**Human-sized walking robot for control research**

**Who needs it and why**
- University and institute labs that study balance, stepping and handling objects need a hydraulic, two-legged humanoid robot.
- Their software commands joint torque, so each body joint must measure its own.

**Targets**
- 25 torque-controlled body axes, plus two hands that can grasp.
- Holds 3 kg in each hand at full stretch.
- Reach from shoulder to knuckles: at least 680 mm.
- Stands on one leg, with both hands loaded and the knee bent 45°.
- Knee bends at least 100°, hip at least 80° forward. Both reach 400°/s.
- At most 1.85 m tall without a head, and at most 65 kg.

**What it must fit**
- Oil from the hall's pump: 21 MPa, 30 L/min, through two hoses with M16 × 1.5 studs to ISO 6149.
- From overhead: 24 V with 40 W for the electronics, compressed air at 10 bar, and a data lead.
- Commercial prosthetic feet on 34 mm tube, so that labs can change the foot.
- The lab's own head: six M6 screws on a 100 mm circle.

**Use**
- Indoors, always hanging in a hoist's sling. It may sink into the sling when stopped.
- Falls, stalls and runs into the end of a joint's range are daily events.

**Making and cost**
- Two robots a year, by a small maker of machined robots.
- No budget for moulds or dies. A small crew fits each robot by hand.
- A premium product: performance comes before cost, but ordinary bought parts are preferred.

# The design

**What the legs and arms must hold**

I size for the limits: 65 kg of robot and 6 kg in the hands, about 700 N on one foot. With a 450 mm thigh, 548 mm from knee to sole and 45° of bend, the knee stands 189 mm off the line from hip to foot. It needs 700 × 0.189 = 132 N m. The hips are 200 mm apart, so hip roll needs about 700 × 0.1 = 70 N m.

The palm's load sits 735 mm from the shoulder: 3 × 9.81 × 0.735 = 22 N m. With the arm's estimated 6 kg, the shoulder needs about 38 N m, the elbow 18 and the wrist 6.

**Where 25 axes go**

The waist has three axes, each leg four (hip roll, hip pitch, thigh twist, knee) and each arm seven. That leaves the ankles undriven. A driven ankle would add valves and hoses at the fastest-moving end of the leg, and would stand where the prosthetic foot belongs. I use the foot's carbon spring and set it 13° toe-up, so it lies flat when the robot stands with its shins leaning forward. The price is balance: the robot must use its hips or take a step.

**Vanes for wide ranges, cylinders for the rest**

A cylinder on a crank suits a short range. Over the knee's 120° its lever halves at both ends. To give 190 N m there from 4.2 kN it would need a 90 mm crank and a 156 mm stroke. A single-vane drive gives the same torque at every angle inside a housing 110 mm across its bolt lobes. Hip roll, hip pitch and knee share one large vane drive. Thigh twist and both shoulder axes use a medium one, and forearm twist a small one: 14 in all.

The waist turns through 50° to 70° an axis, so three cylinders of 16 mm bore do it, on levers of 45 to 57 mm. The same cylinder works the elbow. A small vane drive there would give at most 42 N m; the cylinder gives 60 or more up to 110° and 43 at full bend. It also turns the upper arm, through a bell crank. Two 8 mm cylinders side by side move each wrist: together they bend it, against each other they swing it.

**Making a vane hold 21 MPa**

The large chamber has a 36 mm radius, a 21.8 mm hub and 24 mm of length. Its torque is 21 × 24 × (36² − 21.8²)/2 = 207 N m. Friction leaves 193, and I rate hip pitch and knee at 190. The same pressure pushes the rotor sideways with 21 × 24 × 57.8 = 29 kN, so it runs in tapered roller bearings. At most 68 kN pushes an end plate off (21 MPa between radii of 19.5 and 37.5 mm), or 6.8 kN for each of ten M6 bolts.

Metal gaps can't seal this: the vane clears by 0.08 mm at each end and 0.15 mm at its tip. PTFE caps on rubber run round vane and abutment, and L-shaped rings close the corners at the hub. Shims ground to each bearing centre the vane within 0.02 mm.

The end stops are lugs milled in one with the liner, because they take stall torque and falls. Bolted stops would cut the liners to four kinds; I accept seven instead, which costs only machine programs at this volume.

**Torque sensing and oil**

Vane drives read torque from the pressure difference at their servo valves. That leaves out seal friction, about 14 N m on a large drive, which must be calibrated. Cylinders carry a load cell behind the rod end. Every body axis has an absolute angle sensor.

At 400°/s a large vane uses 9.85 mL/rad × 7 rad/s = 4.1 L/min. Both hips and knees together take 16.5 of the pump's 30 L/min. The tight spot in the legs is the 2.4 mm bore of the small hose ends, where oil runs at 15 m/s.

**Hands on air**

A finger needs about 1 N m to hold a third of 3 kg at its tip, 100 mm out. Oil at 21 MPa would need a bore of only 3.5 mm for the 200 N that I want, too small to seal and control well. A 16 mm air cylinder at 10 bar gives that force, less the pull of its return spring, and yields when the hand hits something. Each hand has three fingers and a thumb, and a link curls each tip with its knuckle.

**Materials and processes at two a year**

With no moulds, structure and housings are milled from 7075 aluminium, and rotors and posts are turned and milled from 42CrMo4 steel. At 21 MPa the vane's root sees about 200 MPa (pressure on 14 mm of overhang, 8 mm thick). Milling asks for open pockets and rounded inside corners, mostly 3.5 mm or more. The thigh trays and the breast plate are laser-cut 6061 sheet; covers are printed PETG. The shin is sawn 34 mm tube.

Round-toothed splines carry torque from each rotor into the next link, and a draw bolt holds the link on. Valves, bearings, encoders, load cells, hose ends, feet and shoes are bought.

**Hoses and leads across moving joints**

The tether hoses enter a main manifold behind the pelvis. Sleeved hoses go on to manifolds at chest, arms and thighs, so only thin hoses reach each valve. A line that crosses a joint hangs free there, longer than its tied ends ever lie apart. Nine small boards sit near their joints on shared power and data buses, which keeps sensor leads short.

**Assembly and service**

Drives and cylinders are built and leak-tested on the bench. Each load cell goes on before its barrel, while a key can still hold the rod from the piston's face. The pelvis, waist and chest come first, then complete legs and arms with their own boards, then the pelvis shells and the chest's electronics. Four foot screws hold each vane drive to its mount. At hip pitch, knee and shoulder roll the neighbouring joint covers them, so it comes off first.

**Check against the brief**

- **Axes:** met, 3 + 8 + 14 = 25.
- **3 kg in each hand:** met at the arm joints: shoulder 38 of 90 N m, elbow 18 of 43 at its weakest, wrist 6 of 9. Each finger needs 1 of its 1.7 N m if it hooks under the load; a fingertip pinch isn't shown, for the thumb's 17 N would need a friction coefficient of 0.87. It wants a stronger thumb cylinder. The waist is the weak spot. Leaning 45° with both loaded arms stretched ahead takes roughly 150 N m, all that its cylinder gives there. With no margin, its bore must widen, or its pitch lever and stroke grow.
- **Reach:** met, 290 + 275 + 192 = 757 mm against 680.
- **One-leg stance:** met for static load, knee 132 of 190 N m, hip roll 70 of 150 and thigh twist about 30 of 60. Balance on one undriven ankle has to be simulated with the foot's stiffness, then tested.
- **Range:** met, knee 120° against 100° and hip 95° against 80°. The ankle spring gives only about 10°, so a deep squat on flat feet is limited.
- **Speed:** the flow is there, 16.5 of 30 L/min. The torque left after hose and valve losses needs a pressure-drop sum, then a test.
- **Height:** met, 1.68 m of 1.85 from heel to the neck plate's upper edge with straight legs.
- **Mass:** budgeted at 48 kg. I estimate 55 kg with hose ends and tether fittings, still inside 65; to be weighed.
- **Electronics:** about 29 W for boards, fans, air valves and inertial unit, before converter losses and force sensors. To be measured against 40 W.
- **Oil ports, foot tube and head screws:** met, M16 × 1.5 to ISO 6149, 34 mm, and six M6 on a 100 mm circle.
- **Overhead lines:** 24 V and 10 bar air come from above. The data lead is drawn running down to the controller, a miss: it must be rerouted overhead.
- **Stopping:** there are no brakes. The joints sink as valves leak, and the sling takes the weight, as the brief allows.
- **Falls and end stops:** not shown. The full-speed blow on the stop lugs and the jerk on the 140 kg lifting eyes must be calculated before any test.
- **Cost:** not costed. The hand-ground shims and seven liners are labour that I chose.

design.py (build123d, millimetres) builds the pieces and their assembly, and ends with product, the parts list, where each made piece names the folder of its shop programs. Its other words: bodies: what moves as one, the first standing still; joins: how the copies of a body hold; joints: a tree, each at 0 in the pose drawn; stops: copies that meet at the end of a range; loops: pins that close a linkage; cables: drawn only; order: each copy with the way it comes from, and how far; show: about six seconds of the product at work; yearly: how many are made in a year; spec: the ratings, loads, sizes and flows of such a product; drives: what moves each axis; tools: tool points with their payload; balances: it walks, flies, swims or balances; tolerances: datums, sizes and fits that matter, by piece. Part 1 of 6:

FILE: design.py
"""Hydraulic humanoid research robot: 25 torque-controlled body axes, two air-driven hands, passive prosthetic feet."""
import math
from collections import defaultdict, namedtuple
from contextlib import contextmanager
from functools import cache
from types import SimpleNamespace as Sizes

from build123d import *


# ---------------------------------------------------------------- skeleton (the robot faces +x, its left is +y)
SPINE_X, HIP_Y, HIP_Z = 15, 100, 982.5
THIGH, SHIN, FOOT_SET = 450, 380, 13           # hip to knee, knee to foot adapter, degrees the foot is set toe-up
WAIST_X, WAIST_Z, CROSS_RISE = -22, 124, 45    # pitch axis from the hips; roll axis above it
SPINE = 350                                    # roll axis to shoulder line
SHOULDER_X, SHOULDER_Y = 12, 245
UPPER_ARM, FOREARM, PALM = 290, 275, 192
SIDES = {"right": -1, "left": 1}

OIL = 21                                       # MPa
Duty = namedtuple("Duty", "low high speed rated peak")  # degrees, degrees a second, N m at 21 MPa
# A cylinder's lever shortens toward the ends of its range. Pulling, the waist has its rating from upright to 25 degrees and 150 N m at the ends,
# the elbow from 0 to 110 degrees and 43 at full bend, the arm twist 26 at its stop, the wrist 9 with both its axes at an end; one rating stands for all
DUTY = {
    "waist pitch": Duty(-15, 45, 172, 174, 233), "waist roll": Duty(-25, 25, 172, 174, 230), "waist yaw": Duty(-35, 35, 172, 100, 142),
    "hip roll": Duty(-20, 35, 344, 150, 193), "hip pitch": Duty(-25, 95, 458, 190, 193), "thigh twist": Duty(-30, 30, 344, 60, 94),
    "knee": Duty(0, 120, 516, 190, 193), "shoulder pitch": Duty(-40, 140, 286, 90, 94), "shoulder roll": Duty(0, 100, 286, 90, 94),
    "arm twist": Duty(-60, 60, 344, 62, 82), "elbow": Duty(0, 120, 344, 60, 88), "forearm twist": Duty(-80, 80, 344, 15, 42),
    "wrist pitch": Duty(-45, 45, 344, 15, 36), "wrist yaw": Duty(-25, 25, 344, 15, 36),
    "finger": Duty(0, 80, 180, 1.7, 2.2), "thumb": Duty(0, 60, 180, 1.7, 2.2),
}
POSE = {  # (right, left), from a straight upright stance
    "waist yaw": (10, 10), "hip roll": (0, -4), "hip pitch": (9, 12), "thigh twist": (-2, 4), "knee": (28, 39),
    "shoulder pitch": (-3, -3), "shoulder roll": (8, 8), "elbow": (3, 3), "finger": (80, 80), "thumb": (45, 45),
}

# ---------------------------------------------------------------- standard sizes
PITCH = {3: 0.5, 4: 0.7, 5: 0.8, 6: 1, 8: 1.25, 10: 1.5, 12: 1.75}
CLEAR = {3: 3.4, 4: 4.5, 5: 5.5, 6: 6.6, 8: 9, 10: 11}
HEAD = {3: 5.5, 4: 7, 5: 8.5, 6: 10, 8: 13, 10: 16}      # ISO 4762, class 12.9, set with medium thread locker
KEY = {3: 2.5, 4: 3, 5: 4, 6: 5, 8: 6, 10: 8}
NUT_FLATS = {3: 5.5, 4: 7, 6: 10, 8: 13, 10: 16}
NUT, JAM_NUT, LOCK_NUT = {8: 6.8, 10: 9.3}, {3: 1.5, 6: 3}, {3: (2.4, 3.9), 4: (3.2, 5)}   # heights; of a lock nut, hexagon and overall
WASHER = {8: (8.4, 16, 1.6), 10: (10.5, 20, 2)}          # ISO 7089, 300 HV: bore, outside, thickness
LEAD_IN, RUN, CORNER = 0.4, 0.04, 3.5                    # chamfer at fits, running play, milled inside corner
PRESS, LIGHT_PRESS, GLUE = 0.02, 0.015, 0.04             # interference of seats and dowel holes (bored or reamed to 0.005), and of miniature bearings; play of bonded seats
DOWEL, DOWEL_GRIP = 6, 8                                 # ISO 8734 pins in side plates and their blocks: diameter, length in each
CORD, GROOVE_W, GROOVE_H = 1.5, 2, 1.2                   # O-rings, NBR of 90 Shore A, and their grooves
SLIPPER_W = 2.2                                          # ISO 7425 grooves of the moving seals: PTFE slippers on rubber energisers
SEAL_LEAD = (0.4, 1.2)                                   # 18 degree lead-in on each edge that a moving seal passes
PORT_CONE = Sizes(over=1.8, deep=2.4, angle=15, pitch=1.5, cord=2.2, neck=2.2)   # ISO 6149 ports M12 and M16: the O-ring's seat, and the stud's neck under it

# Hose ends, which seal by a captive ring on the port's flat face
FERRULE = Sizes(name="Hose ferrule", thread=5, stud=5, flats=9, hexagon=4, body=8, high=14, bore=2.4)
FEED_FERRULE = Sizes(name="Feed ferrule", thread=10, stud=8, flats=14, hexagon=5, body=11, high=18, bore=6)
MINI_FERRULE = Sizes(name="Small ferrule", thread=3, stud=3, flats=5, hexagon=2.5, body=4.6, high=9, bore=1.5)
BANJO = Sizes(name="Hose banjo", thread=5, stud=5, eye=9, level=4, flats=7, hexagon=3, tail=6, reach=15, bore=2.4)
MINI_BANJO = Sizes(name="Small banjo", thread=3, stud=3, eye=6, level=3, flats=5, hexagon=2, tail=4, reach=8, bore=1.6)

# Servo valve faces; the larger is ISO 10372 size 01. P lies toward the valve's +y, and a pin beside it lets the valve seat one way only
VALVE = Sizes(name="Servo valve", long=40, wide=32, base=12, high=34, screw=4, screw_len=20, port=3, port_r=6.1, feed=6.1, feed_past=1.6, hose=5,
              screws=[(u, v) for u in (-13.1, 13.1) for v in (-11.9, 11.9)], pin_at=(-7.1, 7.1), pin=1.5, pin_hole=2)
MINI_VALVE = Sizes(name="Wrist valve", long=28, wide=18, base=7, high=19, screw=3, screw_len=12, port=1.6, port_r=3.2, feed=3.2, feed_past=0.3, hose=3,
                   screws=[(-9, -7), (9, 7)], pin_at=(-8, 5), pin=1, pin_hole=1.5)

# ---------------------------------------------------------------- vane actuators (z from the mid-plane
CHAMBER, LINER, SHOULDER = 12, 16, 18.5                  # half lengths: vane, liner, between the bearings
CAGE_ROOM = 2.5                                           # behind each bearing's cup, where its cage stands out
CONE_SHIM, CUP_SHIM = 1.5, 0.5                            # ground to each bearing as measured: they centre the vane within 0.02 and give 0.02 of preload
VANE_W, VANE_ROOT, PILOT_STEP = 8, 6.5, 1.5
END_GAP, VANE_GAP = 0.08, 0.15                            # along and across the shaft, closed by the seals; pilots, run-out, bearings and bending take up to 0.12 of the latter
FACE_BAND, RUN_OUT = 0.015, 0.03                          # plus or minus, on the faces that set the vane's end gaps; zone of the rounds that set its radial gap
PILOT_GROOVE, BACK_UP = CHAMBER + 1.2, 1                  # an end plate's O-ring lies between here and its PTFE back-up ring, which stands against the flange
HUB_SEAL = Sizes(wide=2.3, flange=1.2, sleeve=0.5, socket=0.8)   # an L of PTFE in the corner between the hub's end and the shaft, on an O-ring; its sleeve reaches past that into a socket
HUB_SEAL_FLOOR = CHAMBER - END_GAP + HUB_SEAL.flange + GROOVE_H
VANE_GROOVE, VANE_CAP, VANE_SEAL = (3.8, 2.8), (3.7, 1.2), (2.5, 2)   # wide, high; round vane and abutment: a PTFE cap on a rubber seal, squeezed by a fifth
ABUTMENT_TIP, ABUTMENT_FLANK, CHAMBER_PORT = 9, 30, 3.8  # a wedge, with 25 MPa of bending at its root; the ports open near its tip
# Two lugs in each chamber stop the vane. The first meets it at this angle, anticlockwise from the liner's -x, the second one range further on
VANE_START = {"hip roll": -20, "hip pitch": -55, "thigh twist": -30, "knee": -60, "shoulder pitch": -95, "shoulder roll": -45, "forearm twist": -80}
SPLINE_H, SPLINE_R, SPLINE_TIP, FINE_CORNER = 2.5, 1.8, 0.3, 1.65   # round-toothed spline: depth, radius, tips under the journal; corner of the seal grooves
ENCODER_H, ENCODER_PILOT, WASHER_H = 7, 1.5, 3
BOSS_H, SOCKET, REGISTER, FOOT_ROW, PORT_DEPTH, TAIL_PILOT = 2.5, 9, 2, 9, 6, 6


def vane_sizes(**given):
    v = Sizes(**given)
    v.face = SHOULDER + v.width                           # outer face of each bearing
    v.hub = v.land + HUB_SEAL.wide                        # flush with the hub seals' rims, on which the vane's and the abutment's seals end
    v.energiser = 2 * (v.land + HUB_SEAL.sleeve)          # bore of the hub seals' O-rings
    v.k5 = v.journal + 0.012                              # the journals as turned
    v.race = round(v.journal + 0.32 * (v.seat - v.journal), 1)
    v.bolts = [(v.bolt_r * math.cos(math.radians(a)), v.bolt_r * math.sin(math.radians(a))) for a in v.bolt_angles]
    v.port_y = v.bolts[-1][1] - (v.rim - v.bolt_r)        # the face of the P and T ports, flush with the nearest lobe
    v.blank = v.rim + (v.wall < v.rim)                    # the end plates as turned, before their lobes are milled
    v.foot_holes = [(u, w) for u in (-v.foot_span, v.foot_span) for w in (-FOOT_ROW, FOOT_ROW)]
    return v


# At 21 MPa the vanes give 207, 99 and 45 N m, and push their rotors aside with 29, 22 and 16 kN: hence roller bearings.
# The M10 draw bolts are tightened to 34 kN, the M6 to 10 kN; the splines are 0.02 tight, and their flanks bear under 80 MPa (130 at the waist).
# Each socket is finished to its shaft's measured teeth, by the cutter's offset.
# The stop lugs reach in to the radius stop_tip, end stop_arc degrees from the stopped vane's middle, and have a relief of radius stop_root
LARGE = vane_sizes(name="Large", bore=36, land=19.5, hollow=25, relief=3, bearing="32907", cup_shim=CUP_SHIM, journal=35, seat=55, width=14, rim=55, wall=46, boss=32, flange=8, nut=12,
                   bolt=6, bolt_r=47, bolt_len=50, bolt_angles=[a for a in range(30, 360, 30) if a != 180],
                   pad=58, pad_half=18, flip=180, foot_angle=180, foot=58, foot_w=72, foot_screw=6, foot_span=30, teeth=12, draw=10, draw_len=100,
                   stop_tip=27, stop_arc=28, stop_root=2.5)
MEDIUM = vane_sizes(name="Medium", bore=26, land=14.5, hollow=15, relief=3, bearing="32905", cup_shim=CUP_SHIM, journal=25, seat=42, width=12, rim=37, wall=33, boss=26, flange=8, nut=11,
                    bolt=5, bolt_r=32, bolt_len=50, bolt_angles=[45, 135, 180, 225, 270, 315],
                    pad=42, pad_half=22, flip=90, foot_angle=90, foot=42, foot_w=48, foot_screw=5, foot_span=18, teeth=8, draw=10, draw_len=90,
                    stop_tip=18.5, stop_arc=35, stop_root=2.5)
SMALL = vane_sizes(name="Small", bore=18.5, land=10.5, hollow=6.6, relief=0, bearing="NKIA5903", cup_shim=0, journal=17, seat=30, width=18, rim=28, wall=28, boss=18.5, flange=6, nut=8,
                   bolt=4, bolt_r=23.7, bolt_len=45, bolt_angles=[45, 135, 225, 315],
                   pad=34, pad_half=18, flip=90, foot_angle=90, foot=32, foot_w=26, foot_screw=4, foot_span=8, teeth=6, draw=6, draw_len=100,
                   stop_tip=13.5, stop_arc=42, stop_root=FINE_CORNER)
THIGH_UNIT = Sizes(**{**vars(MEDIUM), "foot_angle": 180})   # its valve lies on the inside of the leg

# ---------------------------------------------------------------- cylinders (z from the base ball
# Each ball is clamped to its lug by a fitted bolt (M8 at 20 kN, M4 at 5.5 kN), whose ground shank stands in a reamed seat, so that no thread is in shear
EYE = Sizes(name="Rod end", bolt=8, bolt_len=25, shank=16.5, head=5, seat=4, ball=15, neck=10.4, cone=14, span=13, rim=20, thick=6, reach=24, thread=6, grip=6)
MINI_EYE = Sizes(name="Small rod end", bolt=4, bolt_len=20, shank=14, head=2.8, seat=2.5, ball=10, neck=5.6, cone=8, span=12, rim=14, thick=4, reach=14, thread=3, grip=4)
THROUGH_BOLT = Sizes(bolt=8, bolt_len=32, shank=20.5, head=5)   # with washer and nut, where the lug is too thin for a thread
# Each eye is set to its bolt's angle and locked by a jam nut (M6 at 6 kN, M3 at 1.5 kN), with this much thread to spare
EYE_SPARE = 1.5
# The barrel is tightened onto a shim (M24 to 9 kN, M15 to 3.5 kN), which is ground to between 0.5 and 1.5 so that its port lines up with the head's: 0.01 is 3.6 degrees
BARREL_SHIM = 1
SEAL_BORE, PISTON_PLAY = 4.7, 0.1                          # length of the smooth bore behind the head's thread; bush and band keep steel off aluminium


def cylinder_sizes(**given):
    c = Sizes(gap=1.5, **given)                           # gap: load cell to head, retracted
    c.floor = c.eye.reach + c.neck_len + c.wall + 1
    c.point = c.floor - 0.18 * c.bore                     # left by a 140 degree drill
    c.port_z = c.floor + MINI_BANJO.thread / 2            # the base port, which the piston's seal never reaches
    c.lip = c.floor + c.dead + c.stroke + c.piston        # the barrel's end, where the piston stops
    c.mouth = c.lip + BARREL_SHIM                         # the head's floor
    c.stop = c.piston + BARREL_SHIM + c.well              # the end of the rod's collar, which meets the guide bush
    c.head = (c.mouth - c.thread_len, c.mouth - c.thread_len + c.head_len)
    c.thread_end = c.mouth - SEAL_BORE - 2.5              # of the barrel
    c.valve_z = c.mouth + c.valve.port + c.valve.port_r
    c.rod_len = c.head[1] + c.gap - c.floor - c.dead      # piston face to load cell
    c.push, c.pull = (round(OIL * math.pi / 4 * (c.bore ** 2 - d ** 2)) for d in (0, c.rod))
    c.gland_z = c.mouth + c.well + c.bush[1]              # the rod seal's groove, which the guide bush closes
    c.land = (c.piston - SLIPPER_W - c.band[0]) / 3       # of the piston, beside its seal and wear band
    c.stud = (c.rod_len + 1.1, c.rod_len + c.eye.grip + 1)
    return c


RAM = cylinder_sizes(name="Cylinder", bore=16, rod=8, wall=4, stroke=57, dead=4, piston=9, collar=11, key=5, neck=12, neck_len=11, thread_len=13.5, head_len=39.5, back=15, pad=26, half=16,
                     seal_bore=21, well=5, bush=(14, 10), gland=11, wiper=(12, 2.5), piston_groove=11.1, band=(2.5, 1.5), cell=16, cell_len=14, eye=EYE, valve=VALVE)
MINI_RAM = cylinder_sizes(name="Wrist cylinder", bore=8, rod=5, wall=3.5, stroke=46, dead=5, piston=6, collar=7, key=2.5, neck=7, neck_len=6, thread_len=11.5, head_len=29, back=9.5, pad=17, half=10,
                          seal_bore=13, well=3, bush=(9, 6), gland=7.5, wiper=(8, 2), piston_groove=5, band=(1.5, 0.5), cell=10, cell_len=10, eye=MINI_EYE, valve=MINI_VALVE)
PORT_WALL = 3.5                                            # thread of the barrel's base port
ELBOW_CLOCK, WRIST_CLOCK = -60, -90                        # these ports are turned toward the valve, clear of arm plate and forearm
RAM_MID, BALL_FACE = 204, EYE.span / 2                     # ball to ball at half stroke

# Pivots: a hardened dowel in two ISO 12240-1 spherical plain bearings (up to 5 kN each, 1 kN at the wrist), with a magnet and an angle sensor on one end
PIVOT = Sizes(name="Pivot", pin=12, seat=22, width=7, race=15, ball_width=10, gap=2, cap=40, cap_h=7, magnet=8, deep=6.5, pilot=19, groove=23)
MINI_PIVOT = Sizes(name="Wrist", pin=5, seat=14, width=4, race=8, ball_width=6, gap=1.5, cap=18, cap_h=3, magnet=4, deep=3.5, pilot=14, groove=14.6)
CLIP_T, CLIP_GROOVE = 1, 1.1                               # each outer ring is backed by a lip or a DIN 472 circlip

# ---------------------------------------------------------------- pelvis (from the middle between the hips)
BLOCK_H, BLOCK_W = 23, 46                                  # hip and knee blocks
ROLL_X = -(LARGE.foot + BLOCK_H + BOSS_H + LARGE.face)
DECK_Z, DECK_X, DECK_Y = (LARGE.foot - REGISTER, 80), (-147, 48), 138
CHEEK_Y, CHEEK_SCREWS = (22, 34), (-16, 0, 16)
CROSS_HALF, PITCH_LEVER, ROLL_LEVER, YAW_LEVER = 20, (-55, -13), 55, 45
KEEL_BALL, KEEL_T, KEEL_SCREWS = (WAIST_X - 48, WAIST_Z - 203.5), 14, (-133, -118, -103)
MAIN_X, MAIN_Y, MAIN_Z = (DECK_X[0] - 38, DECK_X[0]), 80, (22, DECK_Z[1])
GALLERIES = [(MAIN_X[0] + 15, 35), (MAIN_X[1] - 9, 52)]     # pressure, return: x and z
TETHER_Y, LOOP_Y, RISERS_Y = 56, 24, (39, 55)
TETHER_PORT, GALLERY_PORT = 16, 12
TAPS_Y = {"right hip tap": -RISERS_Y[0], "main manifold": 0, "left hip tap": RISERS_Y[0]}
MAIN_SCREWS = [(y, 70) for y in (-68, -14, 14, 68)]
SHELL_WALL, SHELL_FRONT, SHELL_SCREWS = 2.5, -66, [(x, 70) for x in (-137, -116, -95)]
HOSE_ROOM_X, HOSE_ROOM_Z = -90, (-22, 52)                  # the shell's edge slants back, clear of the thigh's hoses and mostly behind the thigh cover
TAIL = [(-140, -104, 62), (-112, -128, 104), (-68, -160, 143), (-20, -177, 162), (20, -182, 162), (56, -183, 150), (92, -183, 143)]  # z, rear x, half width
SEAM_SCREWS, SEAM_LUG = [(-186, 10), (-180, -26), (-162, -74), (-134, -112)], 3.5   # tie the two halves along the back
IMU_AT, IMU_SCREWS, PELVIS_BOARD = (-108, -44), [(-16, 0), (16, 0)], (-104, -40)
MARKER_D, MARKER_SLOPE, MARKER_AT, MARKER_SCREWS = 14, 40, (30, 146), [(38, -20), (38, 20)]
MARKERS = [(8, -79), (24, -79), (44, -79), (100, -79), (30, 79), (72, 79), (100, 79)]   # along the slope, across

# ---------------------------------------------------------------- leg (from the hip; y outward), shin (from the knee), foot
TWIST_Z = -THIGH + LARGE.foot + BLOCK_H + BOSS_H + MEDIUM.face
LINK_HALF, BOW_Y, BOW_Z, BOW_CREST, BOW_HALF = 29, (78, 112), (-140, -215), 130, 42
TRAY_T, TRAY_SCREWS = 4.76, [(-22, -158), (-22, -200)]
POD = [(66, -10, 14), (-52, -14, 24), (-78, -26, 22), (-105, -152, 12), (-89, -164, 12), (44, -168, 8)]   # circles that the cover's outline runs round
POD_SCREWS, POD_POSTS = [(-22, -150), (22, -150)], [(-87, -44), (-99, -153)]
THIGH_MANIFOLD, THIGH_BOARD, THIGH_MARKER = (-47, -20), (-70, -125), (0, -217)
DOME_SCREWS, JUNCTION_SCREWS = [(-20, 40), (20, 40)], [(0, 5), (-9, -11), (9, -11)]
JUNCTION, JUNCTION_Z, JUNCTION_PORTS, JUNCTION_GALLERY, JUNCTION_SEAT = (34, 23), (-15.5, 10), [(-8, 5.5), (8, 17.5)], -3.5, 13
KNEE_COVER_SCREWS, KNEE_PLUGS = [(-12, 70), (12, 70)], [(x, 3) for x in (-22, 0, 22)]
SHIN_Y, SHIN_T, SHIN_HALF, KNEE_SINK = LARGE.face + ENCODER_H, 10, 47, 4.5
SHIN_BLOCK_Z, SHIN_ROW = (-121, -97), -110
SHIN_SCREWS = [(x, SHIN_ROW) for x in (-28, 0, 28)]
SHIN_DOWELS = [(x, SHIN_ROW) for x in (-14, 14)]           # take the knee's torque from the shin plates
CELL_D, CELL_H, CELL_SCREWS = 70, 22, [(u, v) for u in (-20, 20) for v in (-21, 21)]
CLAMP_TOP, CLAMP_FLANGE, CLAMP_H, PINCH = SHIN_BLOCK_Z[0] - CELL_H, 7, 38, (-23, -29)
TUBE_D, TUBE_WALL, TUBE_LEN = 34, 2, 225                   # prosthetic tube
CAP_D, CAP_H, CAP_SCREWS, SHIN_COVER_SCREWS = 68, 17, [(0, -27), (0, 27)], [(-24, -112), (24, -112)]
SHOE = [(-152, -92, 183, 46), (-130, -91, 181, 45), (-119, -89, 168, 43), (-110, -87, 136, 41), (-98, -85, 102, 39),
        (-82, -81, 70, 37), (-62, -80, 46, 36), (-38, -83, 30, 37)]   # z, heel x, front x, half width
TOE_CAP_X, SOLE_Z = 132, (-168, -143)

# ---------------------------------------------------------------- chest (from the yaw axis at shoulder height)
BACK_X, BACK_Y, BACK_Z = (-40, SHOULDER_X - MEDIUM.foot + REGISTER), 180, (-130, 62)
YAW_Z, YAW_SCREWS = (-138, -68), [(y, z) for y in (-27, 27) for z in (-120, -78)]
SPINE_TOP, YAW_SPAN = SPINE + YAW_Z[0] + ENCODER_PILOT - BOSS_H, YAW_Z[1] - YAW_Z[0] - 2 * ENCODER_PILOT
YAW_BALL, OUTRIGGER_HALF, OUTRIGGER_SCREWS = (-204, -181), 12.5, (-122, -108, -94, -80)
YOKE_GAP, YOKE_HALF, CHEEK_T = 40, 24, 8
PITCH_UNIT_Y = SHOULDER_Y - YOKE_GAP - BLOCK_H - BOSS_H - MEDIUM.face
YOKE_SCREWS = [(-YOKE_GAP - BLOCK_H / 2, z) for z in (-15, 0, 15)]
RIB_Y, RIB_T, RIB_Z, RIB_SCREWS, BREAST_X, BREAST_T = 84, 14, (-126, 46), (-112, -40, 32), 58, 3.04
NECK_AT, NECK_TILT, NECK_D, NECK_T, NECK_HALF = (-30, 120), 18, 122, 12, 24
NECK_SCREWS, NECK_FEET = [(u, v) for u in (-32, 18) for v in (-15, 15)], [(y, z) for y in (-15, 15) for z in (32, 52)]
BOX_X, BOX_Y, BOX_Z, BOX_WALL = -136, 96, (-116, 92), 3
LEAD_HOLE_X, LEAD_HOLE = -107, (34, 80, 12)
BOX_SCREWS = [(y, z) for y in (-103, 103) for z in (-100, 48)]
FAN, FAN_H, FAN_Z, FAN_SCREWS = 60, 38, (36, -44), [(u, v) for u in (-25, 25) for v in (-25, 25)]
CHEST_BOARD, CHEST_MANIFOLD, SUPPLY_Z, SUPPLY_SCREWS = (58, -20), (138, -124), -18, [(-32, 17), (32, -17)]
GLANDS = {"power": (-6, 56, 22), "data": (1, 33, 19), "stop": (2, 14, 15)}   # on the supply unit: y, distance from the backbone, across flats
AIR_AT, AIR_SCREWS, AIR_ROWS, SILENCER_X = (160, 22), (-56, 28), (-42, -16, 10, 36), (-35, -19)
EYE_RISE, SLING_TOP = 20, 264

# ---------------------------------------------------------------- arm (from the shoulder; y outward), forearm and hand (from the wrist)
POST_FLANGE, STOP_SPACER, ARM_BLOCK_Z, ARM_HALF, ARM_PLATE = 14, EYE.span, (-138, -78), 18, 8
ARM_SCREWS, SPACER_SCREWS = [(x, z) for x in (-17, 17) for z in (-98, -120)], [(-13, -164), (7, -164)]
ARM_DOWELS = [(x, z) for x in (-17, 17) for z in (-109, -132)]   # take the twist torque from the side plates, 4.8 kN each
GREASE_PORT = (0, -104)                                    # between the twist bearings, behind a hole in each side plate
LINK_Z = -MEDIUM.foot - POST_FLANGE - BALL_FACE
BELL_X, BELL_Y, BELL_OUT, BELL_IN, BELL_T = -36, 22, 34, (-25, -4), 12
BELL_PIN, BELL_BUSH, BELL_COLLAR, BELL_PLAY = 12, 14, 18, 0.1   # its shaft runs in both side plates, the outer one in the plane of the balls
BALL_LINK, LINK_SPLAY = 41, 7                              # the lever leads by 10 degrees, which keeps it off dead centre over the range
TWIST_BALL = (BELL_X + BALL_LINK * math.cos(math.radians(LINK_SPLAY)), BELL_Y + BALL_LINK * math.sin(math.radians(LINK_SPLAY)))
BELL_Z = LINK_Z - BELL_OUT
TWIST_BASE, TWIST_TRAVEL, ELBOW_TOP, ELBOW_CRANK = (-34, -298), [-17.8, 18.1], (47, -89), (15, -30)
STRAP_T, ARM_MANIFOLD, ARM_BOARD = 4.76, (72, -122), (-9, -212)
FOREARM_UNIT_Z, ELBOW_BACK, ELBOW_SINK = -94, 16, 4
FOREARM_TOP = FOREARM + FOREARM_UNIT_Z - SMALL.face - BOSS_H
GIMBAL, EAR, EAR_R = 10, (11.5, 19), 10                    # half the cross; inner and outer face of the ears
FORK_FLAT, FORK_BOW = 9, 25                                # the forearm's ears: a flat that the load cells pass, and where they bow away from the rod ends
WRIST_BALL, WRIST_BASE, FOREARM_PORTS = (21.5, 24, 3), (15, 28, 148.5), (91, 103)   # ball to ball 124.7 to 170.8 over both ranges at once; the pistons stop at 124 and 171.5
CLEVIS_Z, CLEVIS_SCREWS = (-29, -21), [(x, y) for x in (-16, 16) for y in (-5.5, 5.5)]
PALM_Y, PALM_BLOCK_Z, HAND_BOARD_Z, BACK_PLATE_Y, BACK_PLATE_T = (-16, 14), -68, -48, 25, 3.04
BACK_PLATE_SCREWS, HAND_MARKERS = [(-14, -74), (14, -74), (-42, -194), (42, -194)], [(0, -110), (26, -188)]
FINGERS, FINGER_GAP, FINGER_X, FINGER_R, TONGUE = {"index": 28, "middle": 0, "ring": -28}, 20, (-9.8, 6.6), 7, 2.5
PROXIMAL, DISTAL, KNUCKLE_PIN, FINGER_PIN, FINGER_LINK_T, PAD_T = 55, 45, 5, 3, 3.04, 2
PALM_PIN_PLAY, SET_SCREW, SET_SCREW_X = 0.03, 5, 14        # the palm's three pins slide in, and an M3 set screw holds each
FINGER_CRANK, LINK_ANCHOR, LINK_HEEL, AIR_BASE = (10.7, 9), (-8.5, 8.5), (8.4, 7.1), (12, 108)   # y, z from the knuckle; the heel from the middle joint
FINGER_LINK = math.dist(LINK_ANCHOR, (LINK_HEEL[0], LINK_HEEL[1] - PROXIMAL))
THUMB_PAD, THUMB_YAW, THUMB_TILT, THUMB_HALF, THUMB_SCREWS = (47, -2, -48), 20, 35, 16, [(-3, 63), (-3, 83)]

# ---------------------------------------------------------------- manifolds and joint boards
MANIFOLD_W, MANIFOLD_H, GALLERY, OUTLET_FIRST, OUTLET_STEP, MANIFOLD_SCREWS = 34, 20, 8.5, 18, 12, (24, 48)
THIGH_MANIFOLD_SCREWS = [(54, -10), (54, 10)]              # past the galleries' ends, for its outlets look through a notch in the tray
BOARD, BOARD_T, BOARD_CORNER, BOARD_SCREWS = (72, 28), 1.6, 2, [(-31, 0), (31, 0)]
CASE_WALL, CASE_FLOOR, CASE_H, NOTCH_TOP = 2, 5, 15, 12
AXIS_PLUGS, BUS_PLUGS, PLUG_Z = (-17, 0, 17), (-18, 18), 9
WRIST_PLUGS, FINGER_PLUGS = AXIS_PLUGS[::2], (-29.5, -4.2, 4.2, 29.5)   # of the hand board


# ================================================================ sketches and features
X, Y, Z = Vector(1, 0, 0), Vector(0, 1, 0), Vector(0, 0, 1)
ACROSS = {"X": (Plane.YZ, X), "Y": (Plane.XZ, Y), "Z": (Plane.XY, Z)}   # a sketch across X has (y, z), across Y (x, z), across Z (x, y)
HOLE_TABLE, TURNED = [], []                                              # holes and turned sections as drawn, for the machine programs


def spot(axis, point, level):
    plane, way = ACROSS[axis]
    return plane.from_local_coords(tuple(point)) + way * level


def swung(point, degrees):
    c, s = math.cos(math.radians(degrees)), math.sin(math.radians(degrees))
    return point[0] * c - point[1] * s, point[0] * s + point[1] * c


def outline(*corners):
    """A polygon; a corner's third number is its radius."""
    with BuildSketch(mode=Mode.PRIVATE) as sketch:
        with BuildLine():
            Polyline(*[c[:2] for c in corners], close=True)
        make_face()
        for c in corners:
            if len(c) > 2 and c[2]:
                fillet(sketch.vertices().sort_by_distance((c[0], c[1], 0))[0], c[2])
    return sketch.sketch


def symmetric(*half):
    """An outline from its half at positive u."""
    return outline(*half, *[(-c[0], *c[1:]) for c in reversed(half)])


def rect(u0, u1, v0, v1, r=0):
    return outline((u0, v0, r), (u1, v0, r), (u1, v1, r), (u0, v1, r))


def centred(u, v, r=0):
    return rect(-u / 2, u / 2, -v / 2, v / 2, r)


def disc(d, *centres):
    with BuildSketch(mode=Mode.PRIVATE) as sketch:
        with Locations(*(centres or [(0, 0)])):
            Circle(d / 2)
    return sketch.sketch


def hexagon(flats):
    with BuildSketch(mode=Mode.PRIVATE) as sketch:
        RegularPolygon(flats / 2, 6, major_radius=False)
    return sketch.sketch


def belt(*circles):
    """The outline that runs anticlockwise round circles (u, v, r); a negative radius is a hollow."""
    runs = []
    for a, b in zip(circles, circles[1:] + circles[:1]):
        normal = math.atan2(b[1] - a[1], b[0] - a[0]) - math.acos((a[2] - b[2]) / math.dist(a[:2], b[:2]))
        runs.append([Vector(c[0] + c[2] * math.cos(normal), c[1] + c[2] * math.sin(normal)) for c in (a, b)])
    with BuildSketch(mode=Mode.PRIVATE) as sketch:
        with BuildLine():
            for (a, b), (c, _) in zip(runs, runs[1:] + runs[:1]):
                Line(a, b)
                if (c - b).length > 1e-6:
                    TangentArc(b, c, tangent=b - a)
        make_face()
    return sketch.sketch


def blended(radius, *shapes):
    """Sketches joined, with a cutter's radius in each inside corner."""
    with BuildSketch(mode=Mode.PRIVATE) as sketch:
        for shape in shapes:
            add(shape)
        face = sketch.face()
        around = [Vector(*swung((0.2, 0), a)) for a in range(7, 360, 15)]
        fillet([v for v in sketch.vertices() if sum(face.is_inside(Vector(v) + p) for p in around) > 12], radius)
    return sketch.sketch


def pad(sketch, axis, start, end, mode=Mode.ADD):
    plane, way = ACROSS[axis]
    return extrude(sketch.moved(Pos(way * start) * plane.location), amount=end - start, dir=way, mode=mode)


def cut(sketch, axis, start=-600, end=600):
    pad(sketch, axis, start, end, Mode.SUBTRACT)


def trim(sketch, axis):
    pad(sketch, axis, -600, 600, Mode.INTERSECT)


def turn(*section):
    """A section of (radius, z) revolved about z."""
    TURNED.append(section)
    revolve(outline(*section).moved(Plane.XZ.location).faces(), Axis.Z)


def holes(kind, mouths, way, d, depth, beyond=0, pitch=None):
    """Like holes from their mouths. A fit has a lead-in; a thread is plain at its major diameter, and its core hole runs on by beyond."""
    HOLE_TABLE.extend(Sizes(kind=kind, at=at, way=way, d=d, depth=depth, beyond=beyond, pitch=pitch) for at in mouths)
    lead = LEAD_IN * (kind in ("fit", "seat"))
    section = [(0, 0), (d / 2 + lead, 0)] + [(d / 2, lead)] * bool(lead) + [(d / 2, depth)]
    if beyond:
        section += [(round(d - pitch, 1) / 2, z) for z in (depth, depth + beyond)]
    tool = Solid.revolve(Face(Wire.make_polygon([(r, 0, z) for r, z in (*section, (0, depth + beyond))])), 360, Axis.Z)
    add([tool.moved(Plane(at, z_dir=way).location) for at in mouths], mode=Mode.SUBTRACT, clean=False)


def drill(axis, points, d, start, end, kind="drill", **more):
    holes(kind, [spot(axis, p, start) for p in points], ACROSS[axis][1] * math.copysign(1, end - start), d, abs(end - start), **more)


def ream(axis, points, d, start, end):
    drill(axis, points, d, start, end, "fit")


def tap(axis, points, d, start, end, beyond=None, pitch=None):
    """Blind, unless beyond is 0."""
    pitch = pitch or PITCH[d]
    drill(axis, points, d, start, end, "tap", pitch=pitch, beyond=2 * pitch if beyond is None else beyond)


def screw_holes(axis, points, d, start, end, sink=0):
    """Clearance holes, counterbored by sink."""
    seat = start + math.copysign(sink, end - start)
    if sink:
        drill(axis, points, HEAD[d] + 1, start, seat, "flat")
    drill(axis, points, CLEAR[d], seat, end)


def fitted_holes(e, axis, points, start, end, beyond=0):
    """For a ball's fitted bolt: a reamed seat for the shank, then the thread."""
    floor = start + math.copysign(e.seat, end - start)
    drill(axis, points, e.bolt, start, floor, "seat")
    tap(axis, points, e.bolt, floor, end, beyond)


def oil_ports(axis, points, d, start, end, beyond):
    """ISO 6149-1: a fine thread under the cone that traps the stud's O-ring."""
    k, way = PORT_CONE, ACROSS[axis][1] * math.copysign(1, end - start)
    mouth = (d + k.over) / 2
    throat = mouth - k.deep * math.tan(math.radians(k.angle))
    tap(axis, points, d, start, end, beyond, k.pitch)
    for at in (spot(axis, p, start) for p in points):
        HOLE_TABLE.append(Sizes(kind="cone", at=at, way=way, d=2 * mouth, depth=k.deep, beyond=0, pitch=None))
        add([Solid.make_cone(mouth, throat, k.deep, Plane(at, z_dir=way)), Solid.make_cone(throat, throat - 1, 1, Plane(at + way * k.deep, z_dir=way))], mode=Mode.SUBTRACT)


def clip_groove(p, axis, face):
    """Behind a pivot bearing that stands at this inner face of a fork."""
    out = math.copysign(1, face)
    drill(axis, [(0, 0)], p.groove, face + out * (p.deep + CLIP_GROOVE), face + out * p.deep, "groove")


@cache
def spline(journal, teeth, grow=0):
    """Round teeth and gaps, one tooth toward +u."""
    tip = journal / 2 - SPLINE_TIP
    rings = ((tip - SPLINE_R, SPLINE_R + grow), (tip - SPLINE_H + SPLINE_R, grow - SPLINE_R))
    return belt(*[(*swung((rings[k % 2][0], 0), 180 * k / teeth), rings[k % 2][1]) for k in range(2 * teeth)])


def drive_socket(v, axis, face, back, boss=BOSS_H, tapped=True, beyond=0, clock=0):
    """Where a link takes a rotor: a boss against the bearing's inner ring, a splined socket, and the draw bolt's thread."""
    out = math.copysign(1, face - back)
    top, floor = face + out * boss, face + out * (boss - SOCKET)
    plane, way = ACROSS[axis]
    teeth = {k: spline(v.journal, v.teeth, k).rotate(Axis.Z, clock) for k in (0, LEAD_IN)}
    pad(disc(v.race), axis, face, top)
    cut(teeth[0], axis, floor, top)
    lead_in = [shape.moved(Pos(way * (top - out * (LEAD_IN - k))) * plane.location).face() for k, shape in teeth.items()]
    loft(lead_in, ruled=True, mode=Mode.SUBTRACT)
    HOLE_TABLE.append(Sizes(kind="spline", at=way * top, way=way * -out, d=v.journal, depth=SOCKET, beyond=0, pitch=None, rim=lead_in[0].outer_wire()))
    if tapped:
        tap(axis, [(0, 0)], v.draw, floor, back, beyond)
    else:
        screw_holes(axis, [(0, 0)], v.draw, floor, back)


def swapped(points, du=0, dv=0):
    return [(v + du, u + dv) for u, v in points]


def shifted(points, du=0, dv=0):
    return [(u + du, v + dv) for u, v in points]


def smooth(rows, count):
    """Rows at even steps on a curve that passes through the given ones without overshooting."""
    steps = [math.dist(a, b) for a, b in zip(rows, rows[1:])]
    rates = [[(v - u) / h for u, v in zip(a, b)] for a, b, h in zip(rows, rows[1:], steps)]
    slopes = [rates[0], *([2 * p * q / (p + q) if p * q > 0 else 0 for p, q in zip(a, b)] for a, b in zip(rates, rates[1:])), rates[-1]]
    for i in range(count):
        s, k = i * sum(steps) / (count - 1), 0
        while k < len(steps) - 1 and s > steps[k]:
            s, k = s - steps[k], k + 1
        t, h = s / steps[k], steps[k]
        yield [(1 + 2 * t) * (1 - t) ** 2 * a + t * (1 - t) ** 2 * h * p + t * t * (3 - 2 * t) * b + t * t * (t - 1) * h * q
               for a, b, p, q in zip(rows[k], rows[k + 1], slopes[k], slopes[k + 1])]


ORIGIN = [(0, 0)]


# ================================================================ vane actuators
def vane_outline(v, *more):
    """The housing's wall, with a lobe round each tie bolt."""
    lobes = [disc(2 * (v.rim - v.bolt_r), *v.bolts)] if v.wall < v.rim else []
    return blended(CORNER + 0.7, disc(2 * v.wall), *more, *lobes)


def vane_section(v):
    """The hub, with its vane toward -x."""
    return blended(VANE_ROOT, disc(2 * v.hub), rect(-v.rim - 5, 0, -VANE_W / 2, VANE_W / 2))


def stop_lug(v, way):
    """Meets the flank of a vane that points along -x and turns anticlockwise (1) or clockwise (-1). Its root is relieved for the vane's edge, and the oil passes between its tip and the hub"""
    root = swung((v.stop_root - v.bore, 0), way * math.degrees(math.asin(VANE_W / 2 / v.bore)))
    with BuildSketch(mode=Mode.PRIVATE) as lug:
        add(outline((0, 0), (-v.rim, 0), swung((-v.rim, 0), way * v.stop_arc)))
        Circle(v.stop_tip, mode=Mode.SUBTRACT)
        add(vane_section(v), mode=Mode.SUBTRACT)
        add(disc(2 * v.stop_root, root), mode=Mode.SUBTRACT)
    return lug.sketch


def vane_liner(v, kind):
    """Pressure ring with its abutment and valve face toward +x, the hoses' face beside them, a foot, and the end stops of one kind of joint."""
    stops = {-1: VANE_START[kind], 1: VANE_START[kind] + DUTY[kind].high - DUTY[kind].low}
    port_x, half, floor = v.pad - PORT_DEPTH, VANE_GROOVE[0] / 2, CHAMBER - VANE_GROOVE[1]
    flank = [(x, ABUTMENT_TIP / 2 + (x - v.hub) * math.tan(math.radians(ABUTMENT_FLANK))) for x in (v.hub - 5, v.rim)]
    with BuildPart() as liner:
        foot = rect(0, v.foot, -v.foot_w / 2, v.foot_w / 2).rotate(Axis.Z, v.foot_angle)
        pad(vane_outline(v, rect(0, v.pad, -v.pad_half, v.pad_half), rect(v.bolts[-1][0], v.pad, v.port_y, 0), foot), "Z", -LINER, LINER)
        with BuildSketch() as chamber:   # its edges stay sharp, for a chamfer would leak: the vane goes in through a fitting sleeve
            Circle(v.bore)
            add(outline(*[(x, -y) for x, y in flank], *flank[::-1]), mode=Mode.SUBTRACT)
            fillet(chamber.vertices().group_by(Axis.X)[-1], CORNER)
            for way, angle in stops.items():
                add(stop_lug(v, way), rotation=angle, mode=Mode.SUBTRACT)
                fillet(chamber.vertices().sort_by_distance((*swung((-v.bore, 0), angle + way * v.stop_arc), 0))[0], CORNER)
            Circle(v.hub + VANE_GAP)
            add(rect(0, v.hub + VANE_GROOVE[1], -half, half, FINE_CORNER))
        extrude(amount=LINER, both=True, mode=Mode.SUBTRACT)
        for end in (-1, 1):
            drill("Z", ORIGIN, 2 * (v.bore + PILOT_STEP), end * LINER, end * CHAMBER, "fit")
            cut(rect(0, v.bore + PILOT_STEP - 0.3, -half, half, FINE_CORNER), "Z", end * floor, end * CHAMBER)
        screw_holes("Z", v.bolts, v.bolt, LINER, -LINER)
        axis, out = ("X", -1) if v.foot_angle == 180 else ("Y", 1)
        tap(axis, v.foot_holes, v.foot_screw, out * v.foot, out * (v.foot - v.foot_screw - 5))
        tap("X", VALVE.screws, VALVE.screw, v.pad, v.pad - 9.5)
        drill("X", [(-VALVE.pin_at[0], -VALVE.pin_at[1])], VALVE.pin_hole, v.pad, v.pad - VALVE.pin_hole)
        ports = (-VALVE.port_r, VALVE.port_r)
        drill("X", [(y, 0) for y in ports], CHAMBER_PORT, v.pad, v.hub + 2.2, "flat")   # A and B, either side of the abutment
        drill("X", [(0, z) for z in ports], VALVE.port, v.pad, port_x)               # P and T
        tap("Y", [(port_x, z) for z in ports], VALVE.hose, v.port_y, v.port_y + 7, -v.port_y - 5.5)
    return liner.part


def vane_plate(v, tapped):
    """End plate: pilot with its O-ring and back-up ring, recess and socket for the hub seal, room for the bearing's cage, bearing seat. The output plate takes the tie bolts' threads."""
    land, pilot, seat, c = v.land + VANE_GAP, v.bore + PILOT_STEP - RUN / 2, (v.seat - PRESS) / 2, LEAD_IN
    rim, top, groove = LINER + (v.nut if tapped else v.flange), v.face + ENCODER_PILOT, PILOT_GROOVE
    shoulder, wall, neck, socket = SHOULDER - v.cup_shim, SHOULDER - CAGE_ROOM, v.energiser / 2 + RUN, HUB_SEAL_FLOOR + HUB_SEAL.socket
    with BuildPart() as plate:
        turn((v.hub, CHAMBER), (pilot - c / 2, CHAMBER), (pilot, CHAMBER + c / 2), (pilot, groove), (pilot - GROOVE_H, groove), (pilot - GROOVE_H, LINER),
             (v.blank, LINER), (v.blank, rim - 0.8), (v.blank - 0.8, rim), (v.boss, rim), (v.boss, top - 0.5), (v.boss - 0.5, top),
             (seat + c, top), (seat, top - c), (seat, shoulder), (seat - 2, shoulder), (seat - 2, wall + 0.6), (seat - 2.6, wall), (land, wall),
             (land, socket), (neck, socket), (neck, HUB_SEAL_FLOOR), (v.hub, HUB_SEAL_FLOOR))
        if v.wall < v.rim:
            trim(vane_outline(v), "Z")
        if tapped:
            tap("Z", v.bolts, v.bolt, rim, LINER, 0)
        else:
            screw_holes("Z", v.bolts, v.bolt, rim, LINER)
    return plate.part


def hub_seal(v):
    """Shuts the way from chamber to chamber round the shaft, and the way out along it. z = 0 bears on the hub's end; the rim fills the plate's recess, and the O-ring doesn't slide."""
    bore, neck, flange = v.land + RUN / 4, v.energiser / 2, HUB_SEAL.flange
    top = flange + GROOVE_H + HUB_SEAL.socket - 0.15
    with BuildPart() as seal:
        turn((bore, 0), (v.hub, 0), (v.hub, flange), (neck, flange), (neck, top), (bore, top))
    return seal.part


def make_back_up_ring(v):
    """Covers the gap that opens behind the pilot's O-ring as the liner swells. The scarf cut lets it open over the pilot."""
    rim, scarf, slit = 2 * (v.bore + PILOT_STEP), 22, 0.1
    with BuildPart() as ring:
        pad(disc(rim) - disc(rim - 2 * GROOVE_H), "Z", 0, BACK_UP)
        cut(centred(10, slit).moved(Rot(0, 0, scarf)), "X", 0, rim)
    return ring.part


def cone_shim(v):
    return make_ring(v.journal + 0.3, v.race - 0.2, CONE_SHIM)


def cup_shim(v):
    return make_ring(v.seat - 4, v.seat - 0.4, CUP_SHIM)


def drive_spline(v, root, end):
    cut(disc(2 * v.journal) - spline(v.journal, v.teeth, PRESS / 2), "Z", root, end)


def vane_rotor(v):
    """Hollow shaft with one vane toward -x and a spline on its output end. The bearings' shims stop on the seal lands."""
    bore, journal, tip, (ease, run) = v.hollow / 2, v.k5 / 2, v.bore - VANE_GAP, SEAL_LEAD
    half, step, tail, nose, c = CHAMBER - END_GAP, SHOULDER - CONE_SHIM, v.face + ENCODER_H, v.face + SOCKET - 0.5, LEAD_IN
    hub = [(tip, half), (v.land, half), (v.land, step - run), (v.land - ease, step), (journal, step)]
    relief = [(bore, CHAMBER - 1), (bore + v.relief, CHAMBER - 1), (bore + v.relief, 1 - CHAMBER), (bore, 1 - CHAMBER)] if v.relief else []   # lightens the hub
    with BuildPart() as rotor:
        turn((bore, c - tail), (bore + c, -tail), (journal - c, -tail), (journal, c - tail), *[(r, -z) for r, z in hub[::-1]], *hub,
             (journal, nose - 1), (journal - 1, nose), (bore, nose), *relief)
        cut(disc(2 * v.rim) - vane_section(v), "Z", -CHAMBER, CHAMBER)
        drive_spline(v, v.face - 0.5, nose)
        cut(vane_rim(v, 0, VANE_GROOVE[1]), "Y", -VANE_GROOVE[0] / 2, VANE_GROOVE[0] / 2)
    return rotor.part


def vane_rim(v, low, high, corners=(0, 0)):
    """The U round the vane, between two heights over the floor of its groove. Shifted across the hub, it lies round the abutment."""
    tip, side = VANE_GROOVE[1] - v.bore, CHAMBER - VANE_GROOVE[1]
    inner, outer = (outline((x, -side - h), (x, side + h), (tip - h, side + h, r), (tip - h, -side - h, r)) for x, h, r in zip((0, -v.hub), (low, high), corners))
    return outer - inner


def vane_seal(v):
    """Presses the cap outward and doesn't slide; drawn at its free size, 0.4 into the cap."""
    with BuildPart() as seal:
        pad(vane_rim(v, 0, VANE_SEAL[1], (0, VANE_SEAL[1])), "Z", 0, VANE_SEAL[0])
    return seal.part


def vane_cap(v):
    """The sliding face of a vane's or an abutment's seal."""
    with BuildPart() as cap:
        pad(vane_rim(v, VANE_GROOVE[1] - VANE_CAP[1], VANE_GROOVE[1], (FINE_CORNER, 0)), "Z", 0, VANE_CAP[0])
    return cap.part


def shaft_washer(v):
    """Seats on the shaft's end, so that the draw bolt's force passes by the encoder. Where the bore is wider than the bolt's head, a spigot stiffens it."""
    bore, rim, pilot = CLEAR[v.draw] / 2, round(v.race / 2), v.hollow / 2 - 0.1
    spigot = [(bore, -TAIL_PILOT), (pilot - LEAD_IN, -TAIL_PILOT), (pilot, LEAD_IN - TAIL_PILOT), (pilot, 0)] if v.hollow > HEAD[v.draw] else [(bore, 0)]
    with BuildPart() as washer:
        turn(*spigot, (rim, 0), (rim, WASHER_H - 0.8), (rim - 0.8, WASHER_H), (bore, WASHER_H))
    return washer.part


def make_large_hub_seal():
    return hub_seal(LARGE)


def make_medium_hub_seal():
    return hub_seal(MEDIUM)


def make_small_hub_seal():
    return hub_seal(SMALL)


def make_large_cone_shim():
    return cone_shim(LARGE)


def make_medium_cone_shim():
    return cone_shim(MEDIUM)


def make_small_cone_shim():
    return cone_shim(SMALL)


def make_large_cup_shim():
    return cup_shim(LARGE)


def make_medium_cup_shim():
    return cup_shim(MEDIUM)


def make_large_vane_cap():
    return vane_cap(LARGE)


def make_medium_vane_cap():
    return vane_cap(MEDIUM)


def make_small_vane_cap():
    return vane_cap(SMALL)


def make_large_vane_seal():
    return vane_seal(LARGE)


def make_medium_vane_seal():
    return vane_seal(MEDIUM)


def make_small_vane_seal():
    return vane_seal(SMALL)


def make_large_liner():
    return vane_liner(LARGE, "hip roll")


def make_hip_pitch_liner():
    return vane_liner(LARGE, "hip pitch")


def make_knee_liner():
    return vane_liner(LARGE, "knee")


def make_large_output_plate():
    return vane_plate(LARGE, True)

def make_large_tail_plate():
    return vane_plate(LARGE, False)


def make_large_vane_rotor():
    return vane_rotor(LARGE)


def make_large_shaft_washer():
    return shaft_washer(LARGE)


def make_medium_liner():
    return vane_liner(MEDIUM, "shoulder pitch")


def make_shoulder_roll_liner():
    return vane_liner(MEDIUM, "shoulder roll")


def make_thigh_liner():
    return vane_liner(THIGH_UNIT, "thigh twist")


def make_medium_output_plate():
    return vane_plate(MEDIUM, True)


def make_medium_tail_plate():
    return vane_plate(MEDIUM, False)


def make_medium_vane_rotor():
    return vane_rotor(MEDIUM)


def make_medium_shaft_washer():
    return shaft_washer(MEDIUM)


def make_small_liner():
    return vane_liner(SMALL, "forearm twist")


def make_small_output_plate():
    return vane_plate(SMALL, True)


def make_small_tail_plate():
    return vane_plate(SMALL, False)


def make_small_vane_rotor():
    return vane_rotor(SMALL)


def make_small_shaft_washer():
    return shaft_washer(SMALL)


# ================================================================ cylinders
def cylinder_barrel(c):
    """Blind barrel: a neck for the base eye, a fine thread into the head, and a spigot for its O-ring."""
    outer, start, spigot = c.bore / 2 + c.wall, c.eye.reach, c.seal_bore / 2 - GROOVE_H
    land, step, (ease, run) = (c.seal_bore - RUN) / 2, c.thread_end, SEAL_LEAD
    body, flat, collar, collar_end = start + c.neck_len, c.bore / 2 + PORT_WALL, max(c.bore / 2 + PORT_WALL + 0.8, outer + 0.4), c.port_z + 4
    with BuildPart() as barrel:
        turn((0, start), (c.neck / 2 - 0.5, start), (c.neck / 2, start + 0.5), (c.neck / 2, body), (collar - 1, body), (collar, body + 1),
             (collar, collar_end), (outer, collar_end + 2),
             (outer, step - 0.5), (outer - 0.5, step), (land, step), (land, c.lip - GROOVE_W), (spigot, c.lip - GROOVE_W), (spigot, c.lip),
             (c.bore / 2 + ease, c.lip), (c.bore / 2, c.lip - run), (c.bore / 2, c.floor), (0, c.point))
        tap("Z", ORIGIN, c.eye.thread, start, start + c.eye.grip + 2)
        cut(rect(flat, collar + 1, body, collar_end + 2), "X")
        tap("Y", [(0, c.port_z)], MINI_BANJO.thread, flat, c.bore / 2 - 1, 0)
    return barrel.part


def cylinder_head(c):
    """Rod guide and valve face in one block. From the barrel on: thread, seal bore, port well, guide bush, rod seal, wiper."""
    low, high, valve = *c.head, c.valve
    port_x = c.pad - valve.hose - 1
    with BuildPart() as head:
        pad(outline((-c.back, -c.half, c.back - 2), (c.pad, -c.half), (c.pad, c.half), (-c.back, c.half, c.back - 2)), "Z", low, high)
        tap("Z", ORIGIN, c.bore + 2 * c.wall, low, c.thread_end + 0.5, pitch=1)
        drill("Z", ORIGIN, c.seal_bore, c.mouth - SEAL_BORE, c.mouth, "seat")
        drill("Z", ORIGIN, c.bush[0] - PRESS, c.mouth, c.gland_z, "seat")
        drill("Z", ORIGIN, c.gland, c.gland_z, c.gland_z + SLIPPER_W, "seat")
        drill("Z", ORIGIN, c.rod + PISTON_PLAY, c.gland_z + SLIPPER_W, high)
        drill("Z", ORIGIN, c.wiper[0], high, high - c.wiper[1], "seat")
        tap("X", [(y, c.valve_z - run) for run, y in valve.screws], valve.screw, c.pad, c.pad - valve.screw_len + valve.base - 1.2)
        drill("X", [(0, c.valve_z - valve.port_r)], valve.port, c.pad, c.gland / 2 - 1)                    # A, to the rod side
        drill("X", [(0, c.valve_z + valve.port_r), (-valve.port_r, c.valve_z), (valve.port_r, c.valve_z)], valve.port, c.pad, port_x)
        drill("X", [(valve.pin_at[1], c.valve_z - valve.pin_at[0])], valve.pin_hole, c.pad, c.pad - valve.pin_hole)
        tap("Y", [(port_x, c.valve_z + valve.port_r)], MINI_BANJO.thread, c.half, c.half - 4, c.half - 3)   # B, by a tube to the base
        feeds = [(port_x, valve.feed)] + [(port_x, -valve.feed)] * (c is RAM)                              # P, and T if there is room beside it
        tap("Z", feeds, valve.hose, low, low + 6, c.valve_z + valve.feed_past - low - 6)
        if c is MINI_RAM:
            tap("Y", [(port_x, c.valve_z)], valve.hose, -c.half, 4 - c.half, c.half - 4 - valve.port_r + valve.port)   # T, on a face of its own
    return head.part


def cylinder_rod(c):
    """Piston and rod in one, with grooves for a seal and a wear band, a stop collar, and a socket for the key that tightens its stud; z = 0 is the piston's face."""
    piston, rod, stud, (ease, run) = (c.bore - 2 * PISTON_PLAY) / 2, (c.rod - RUN) / 2, c.eye.thread / 2, (k * c.rod / 10 for k in SEAL_LEAD)
    (start, end), relief = c.stud, stud - 0.7 * PITCH[c.eye.thread]
    grooves = [corner for r, z, wide in ((c.piston_groove / 2, c.land, SLIPPER_W), ((c.bore - RUN) / 2 - c.band[1], 2 * c.land + SLIPPER_W, c.band[0]))
               for corner in ((piston, z), (r, z), (r, z + wide), (piston, z + wide))]
    with BuildPart() as part:
        turn((0, c.key + 1.5), (c.key / 2, c.key + 1.5), (c.key / 2, 0), (piston - LEAD_IN, 0), (piston, LEAD_IN), *grooves, (piston, c.piston),
             (c.collar / 2, c.piston), (c.collar / 2, c.stop), (rod, c.stop), (rod, c.rod_len - run), (rod - ease, c.rod_len),
             (relief, c.rod_len), (relief, start), (stud, start), (stud, end - LEAD_IN), (stud - LEAD_IN, end), (0, end))
        cut(hexagon(c.key + RUN), "Z", 0, c.key)
    return part.part


def barrel_shim(c):
    return make_ring(c.bore + 0.6, c.seal_bore - 0.3, BARREL_SHIM)


def make_cylinder_shim():
    return barrel_shim(RAM)


def make_wrist_cylinder_shim():
    return barrel_shim(MINI_RAM)


def make_cylinder_barrel():
    return cylinder_barrel(RAM)


def make_cylinder_head():
    return cylinder_head(RAM)


def make_cylinder_piston_rod():
    return cylinder_rod(RAM)


def make_wrist_cylinder_barrel():
    return cylinder_barrel(MINI_RAM)


def make_wrist_cylinder_head():
    return cylinder_head(MINI_RAM)


def make_wrist_cylinder_piston_rod():
    return cylinder_rod(MINI_RAM)


def limb_manifold(pairs, feet):
    """Pressure and return galleries from the inlet face at x = 0, with pairs of outlets on top."""
    outlets = [OUTLET_FIRST + k * OUTLET_STEP for k in range(pairs)]
    with BuildPart() as manifold:
        pad(rect(0, max(outlets[-1] + 10, feet[-1][0] + 6), -MANIFOLD_W / 2, MANIFOLD_W / 2, 2), "Z", 0, MANIFOLD_H)
        tap("X", [(y, MANIFOLD_H / 2 - 1) for y in (-GALLERY, GALLERY)], 10, 0, 9, outlets[-1] - 5, pitch=1)
        tap("Z", [(x, y) for x in outlets for y in (-GALLERY, GALLERY)], VALVE.hose, MANIFOLD_H, MANIFOLD_H / 2 + 2, 0)
        screw_holes("Z", feet, 4, MANIFOLD_H, 0)
    return manifold.part


def make_manifold():
    return limb_manifold(4, [(x, 0) for x in MANIFOLD_SCREWS])


def make_thigh_manifold():
    return limb_manifold(3, THIGH_MANIFOLD_SCREWS)


# ================================================================ joint board and its case
def make_joint_board():
    with BuildPart() as board:
        pad(centred(*BOARD, BOARD_CORNER), "Z", 0, BOARD_T)
        drill("Z", BOARD_SCREWS, 3.2, BOARD_T, 0)
    return board.part


def make_hand_board():
    return make_joint_board()


def case_outline(inset=0):
    grow = 2 * (CASE_WALL + 0.5 - inset)
    return centred(BOARD[0] + grow, BOARD[1] + grow, 4 - inset)


def make_board_tray():
    with BuildPart() as tray:
        pad(case_outline(), "Z", 0, CASE_FLOOR + BOARD_T - 0.4)
        cut(case_outline(CASE_WALL), "Z", CASE_WALL)
        pad(disc(7, *BOARD_SCREWS), "Z", 0, CASE_FLOOR)
        screw_holes("Z", BOARD_SCREWS, 3, CASE_FLOOR, 0)
    return tray.part


def board_lid(notches):
    """Notches (middle, half width, top) on one side for the axes' and sensors' plugs, and two on the other for the bus."""
    low, edge = CASE_FLOOR + BOARD_T, BOARD[1] / 2
    with BuildPart() as lid:
        pad(case_outline(), "Z", low, CASE_H)
        chamfer(lid.edges().group_by(Axis.Z)[-1], 0.8)
        cut(case_outline(CASE_WALL), "Z", low, CASE_H - CASE_WALL)
        pad(disc(7, *BOARD_SCREWS), "Z", low, CASE_H)
        for x, half, top in notches:
            cut(rect(x - half, x + half, edge, edge + 5), "Z", low, top)
        for x in BUS_PLUGS:
            cut(rect(x - 7, x + 7, -edge - 5, -edge), "Z", low, NOTCH_TOP)
        screw_holes("Z", BOARD_SCREWS, 3, CASE_H, low)
    return lid.part


def make_board_lid():
    return board_lid([(x, 7, NOTCH_TOP) for x in AXIS_PLUGS])


def make_hand_board_lid():
    """The middle notch is open on top: its two leads turn away from the wrist clevis."""
    return board_lid([(x, 7, NOTCH_TOP) for x in WRIST_PLUGS] + [(0, FINGER_PLUGS[2] + 3.8, CASE_H)] + [(x, 3.8, NOTCH_TOP) for x in FINGER_PLUGS[::3]])


# ================================================================ pelvis and waist
ROLL_FEET = [p for s in (-1, 1) for p in swapped(LARGE.foot_holes, ROLL_X, s * HIP_Y)]
CHEEK_FEET = [(WAIST_X + x, s * sum(CHEEK_Y) / 2) for s in (-1, 1) for x in CHEEK_SCREWS]
KEEL_FEET = [(x, BALL_FACE + KEEL_T / 2) for x in KEEL_SCREWS]
IMU_FEET = shifted(IMU_SCREWS, *IMU_AT)
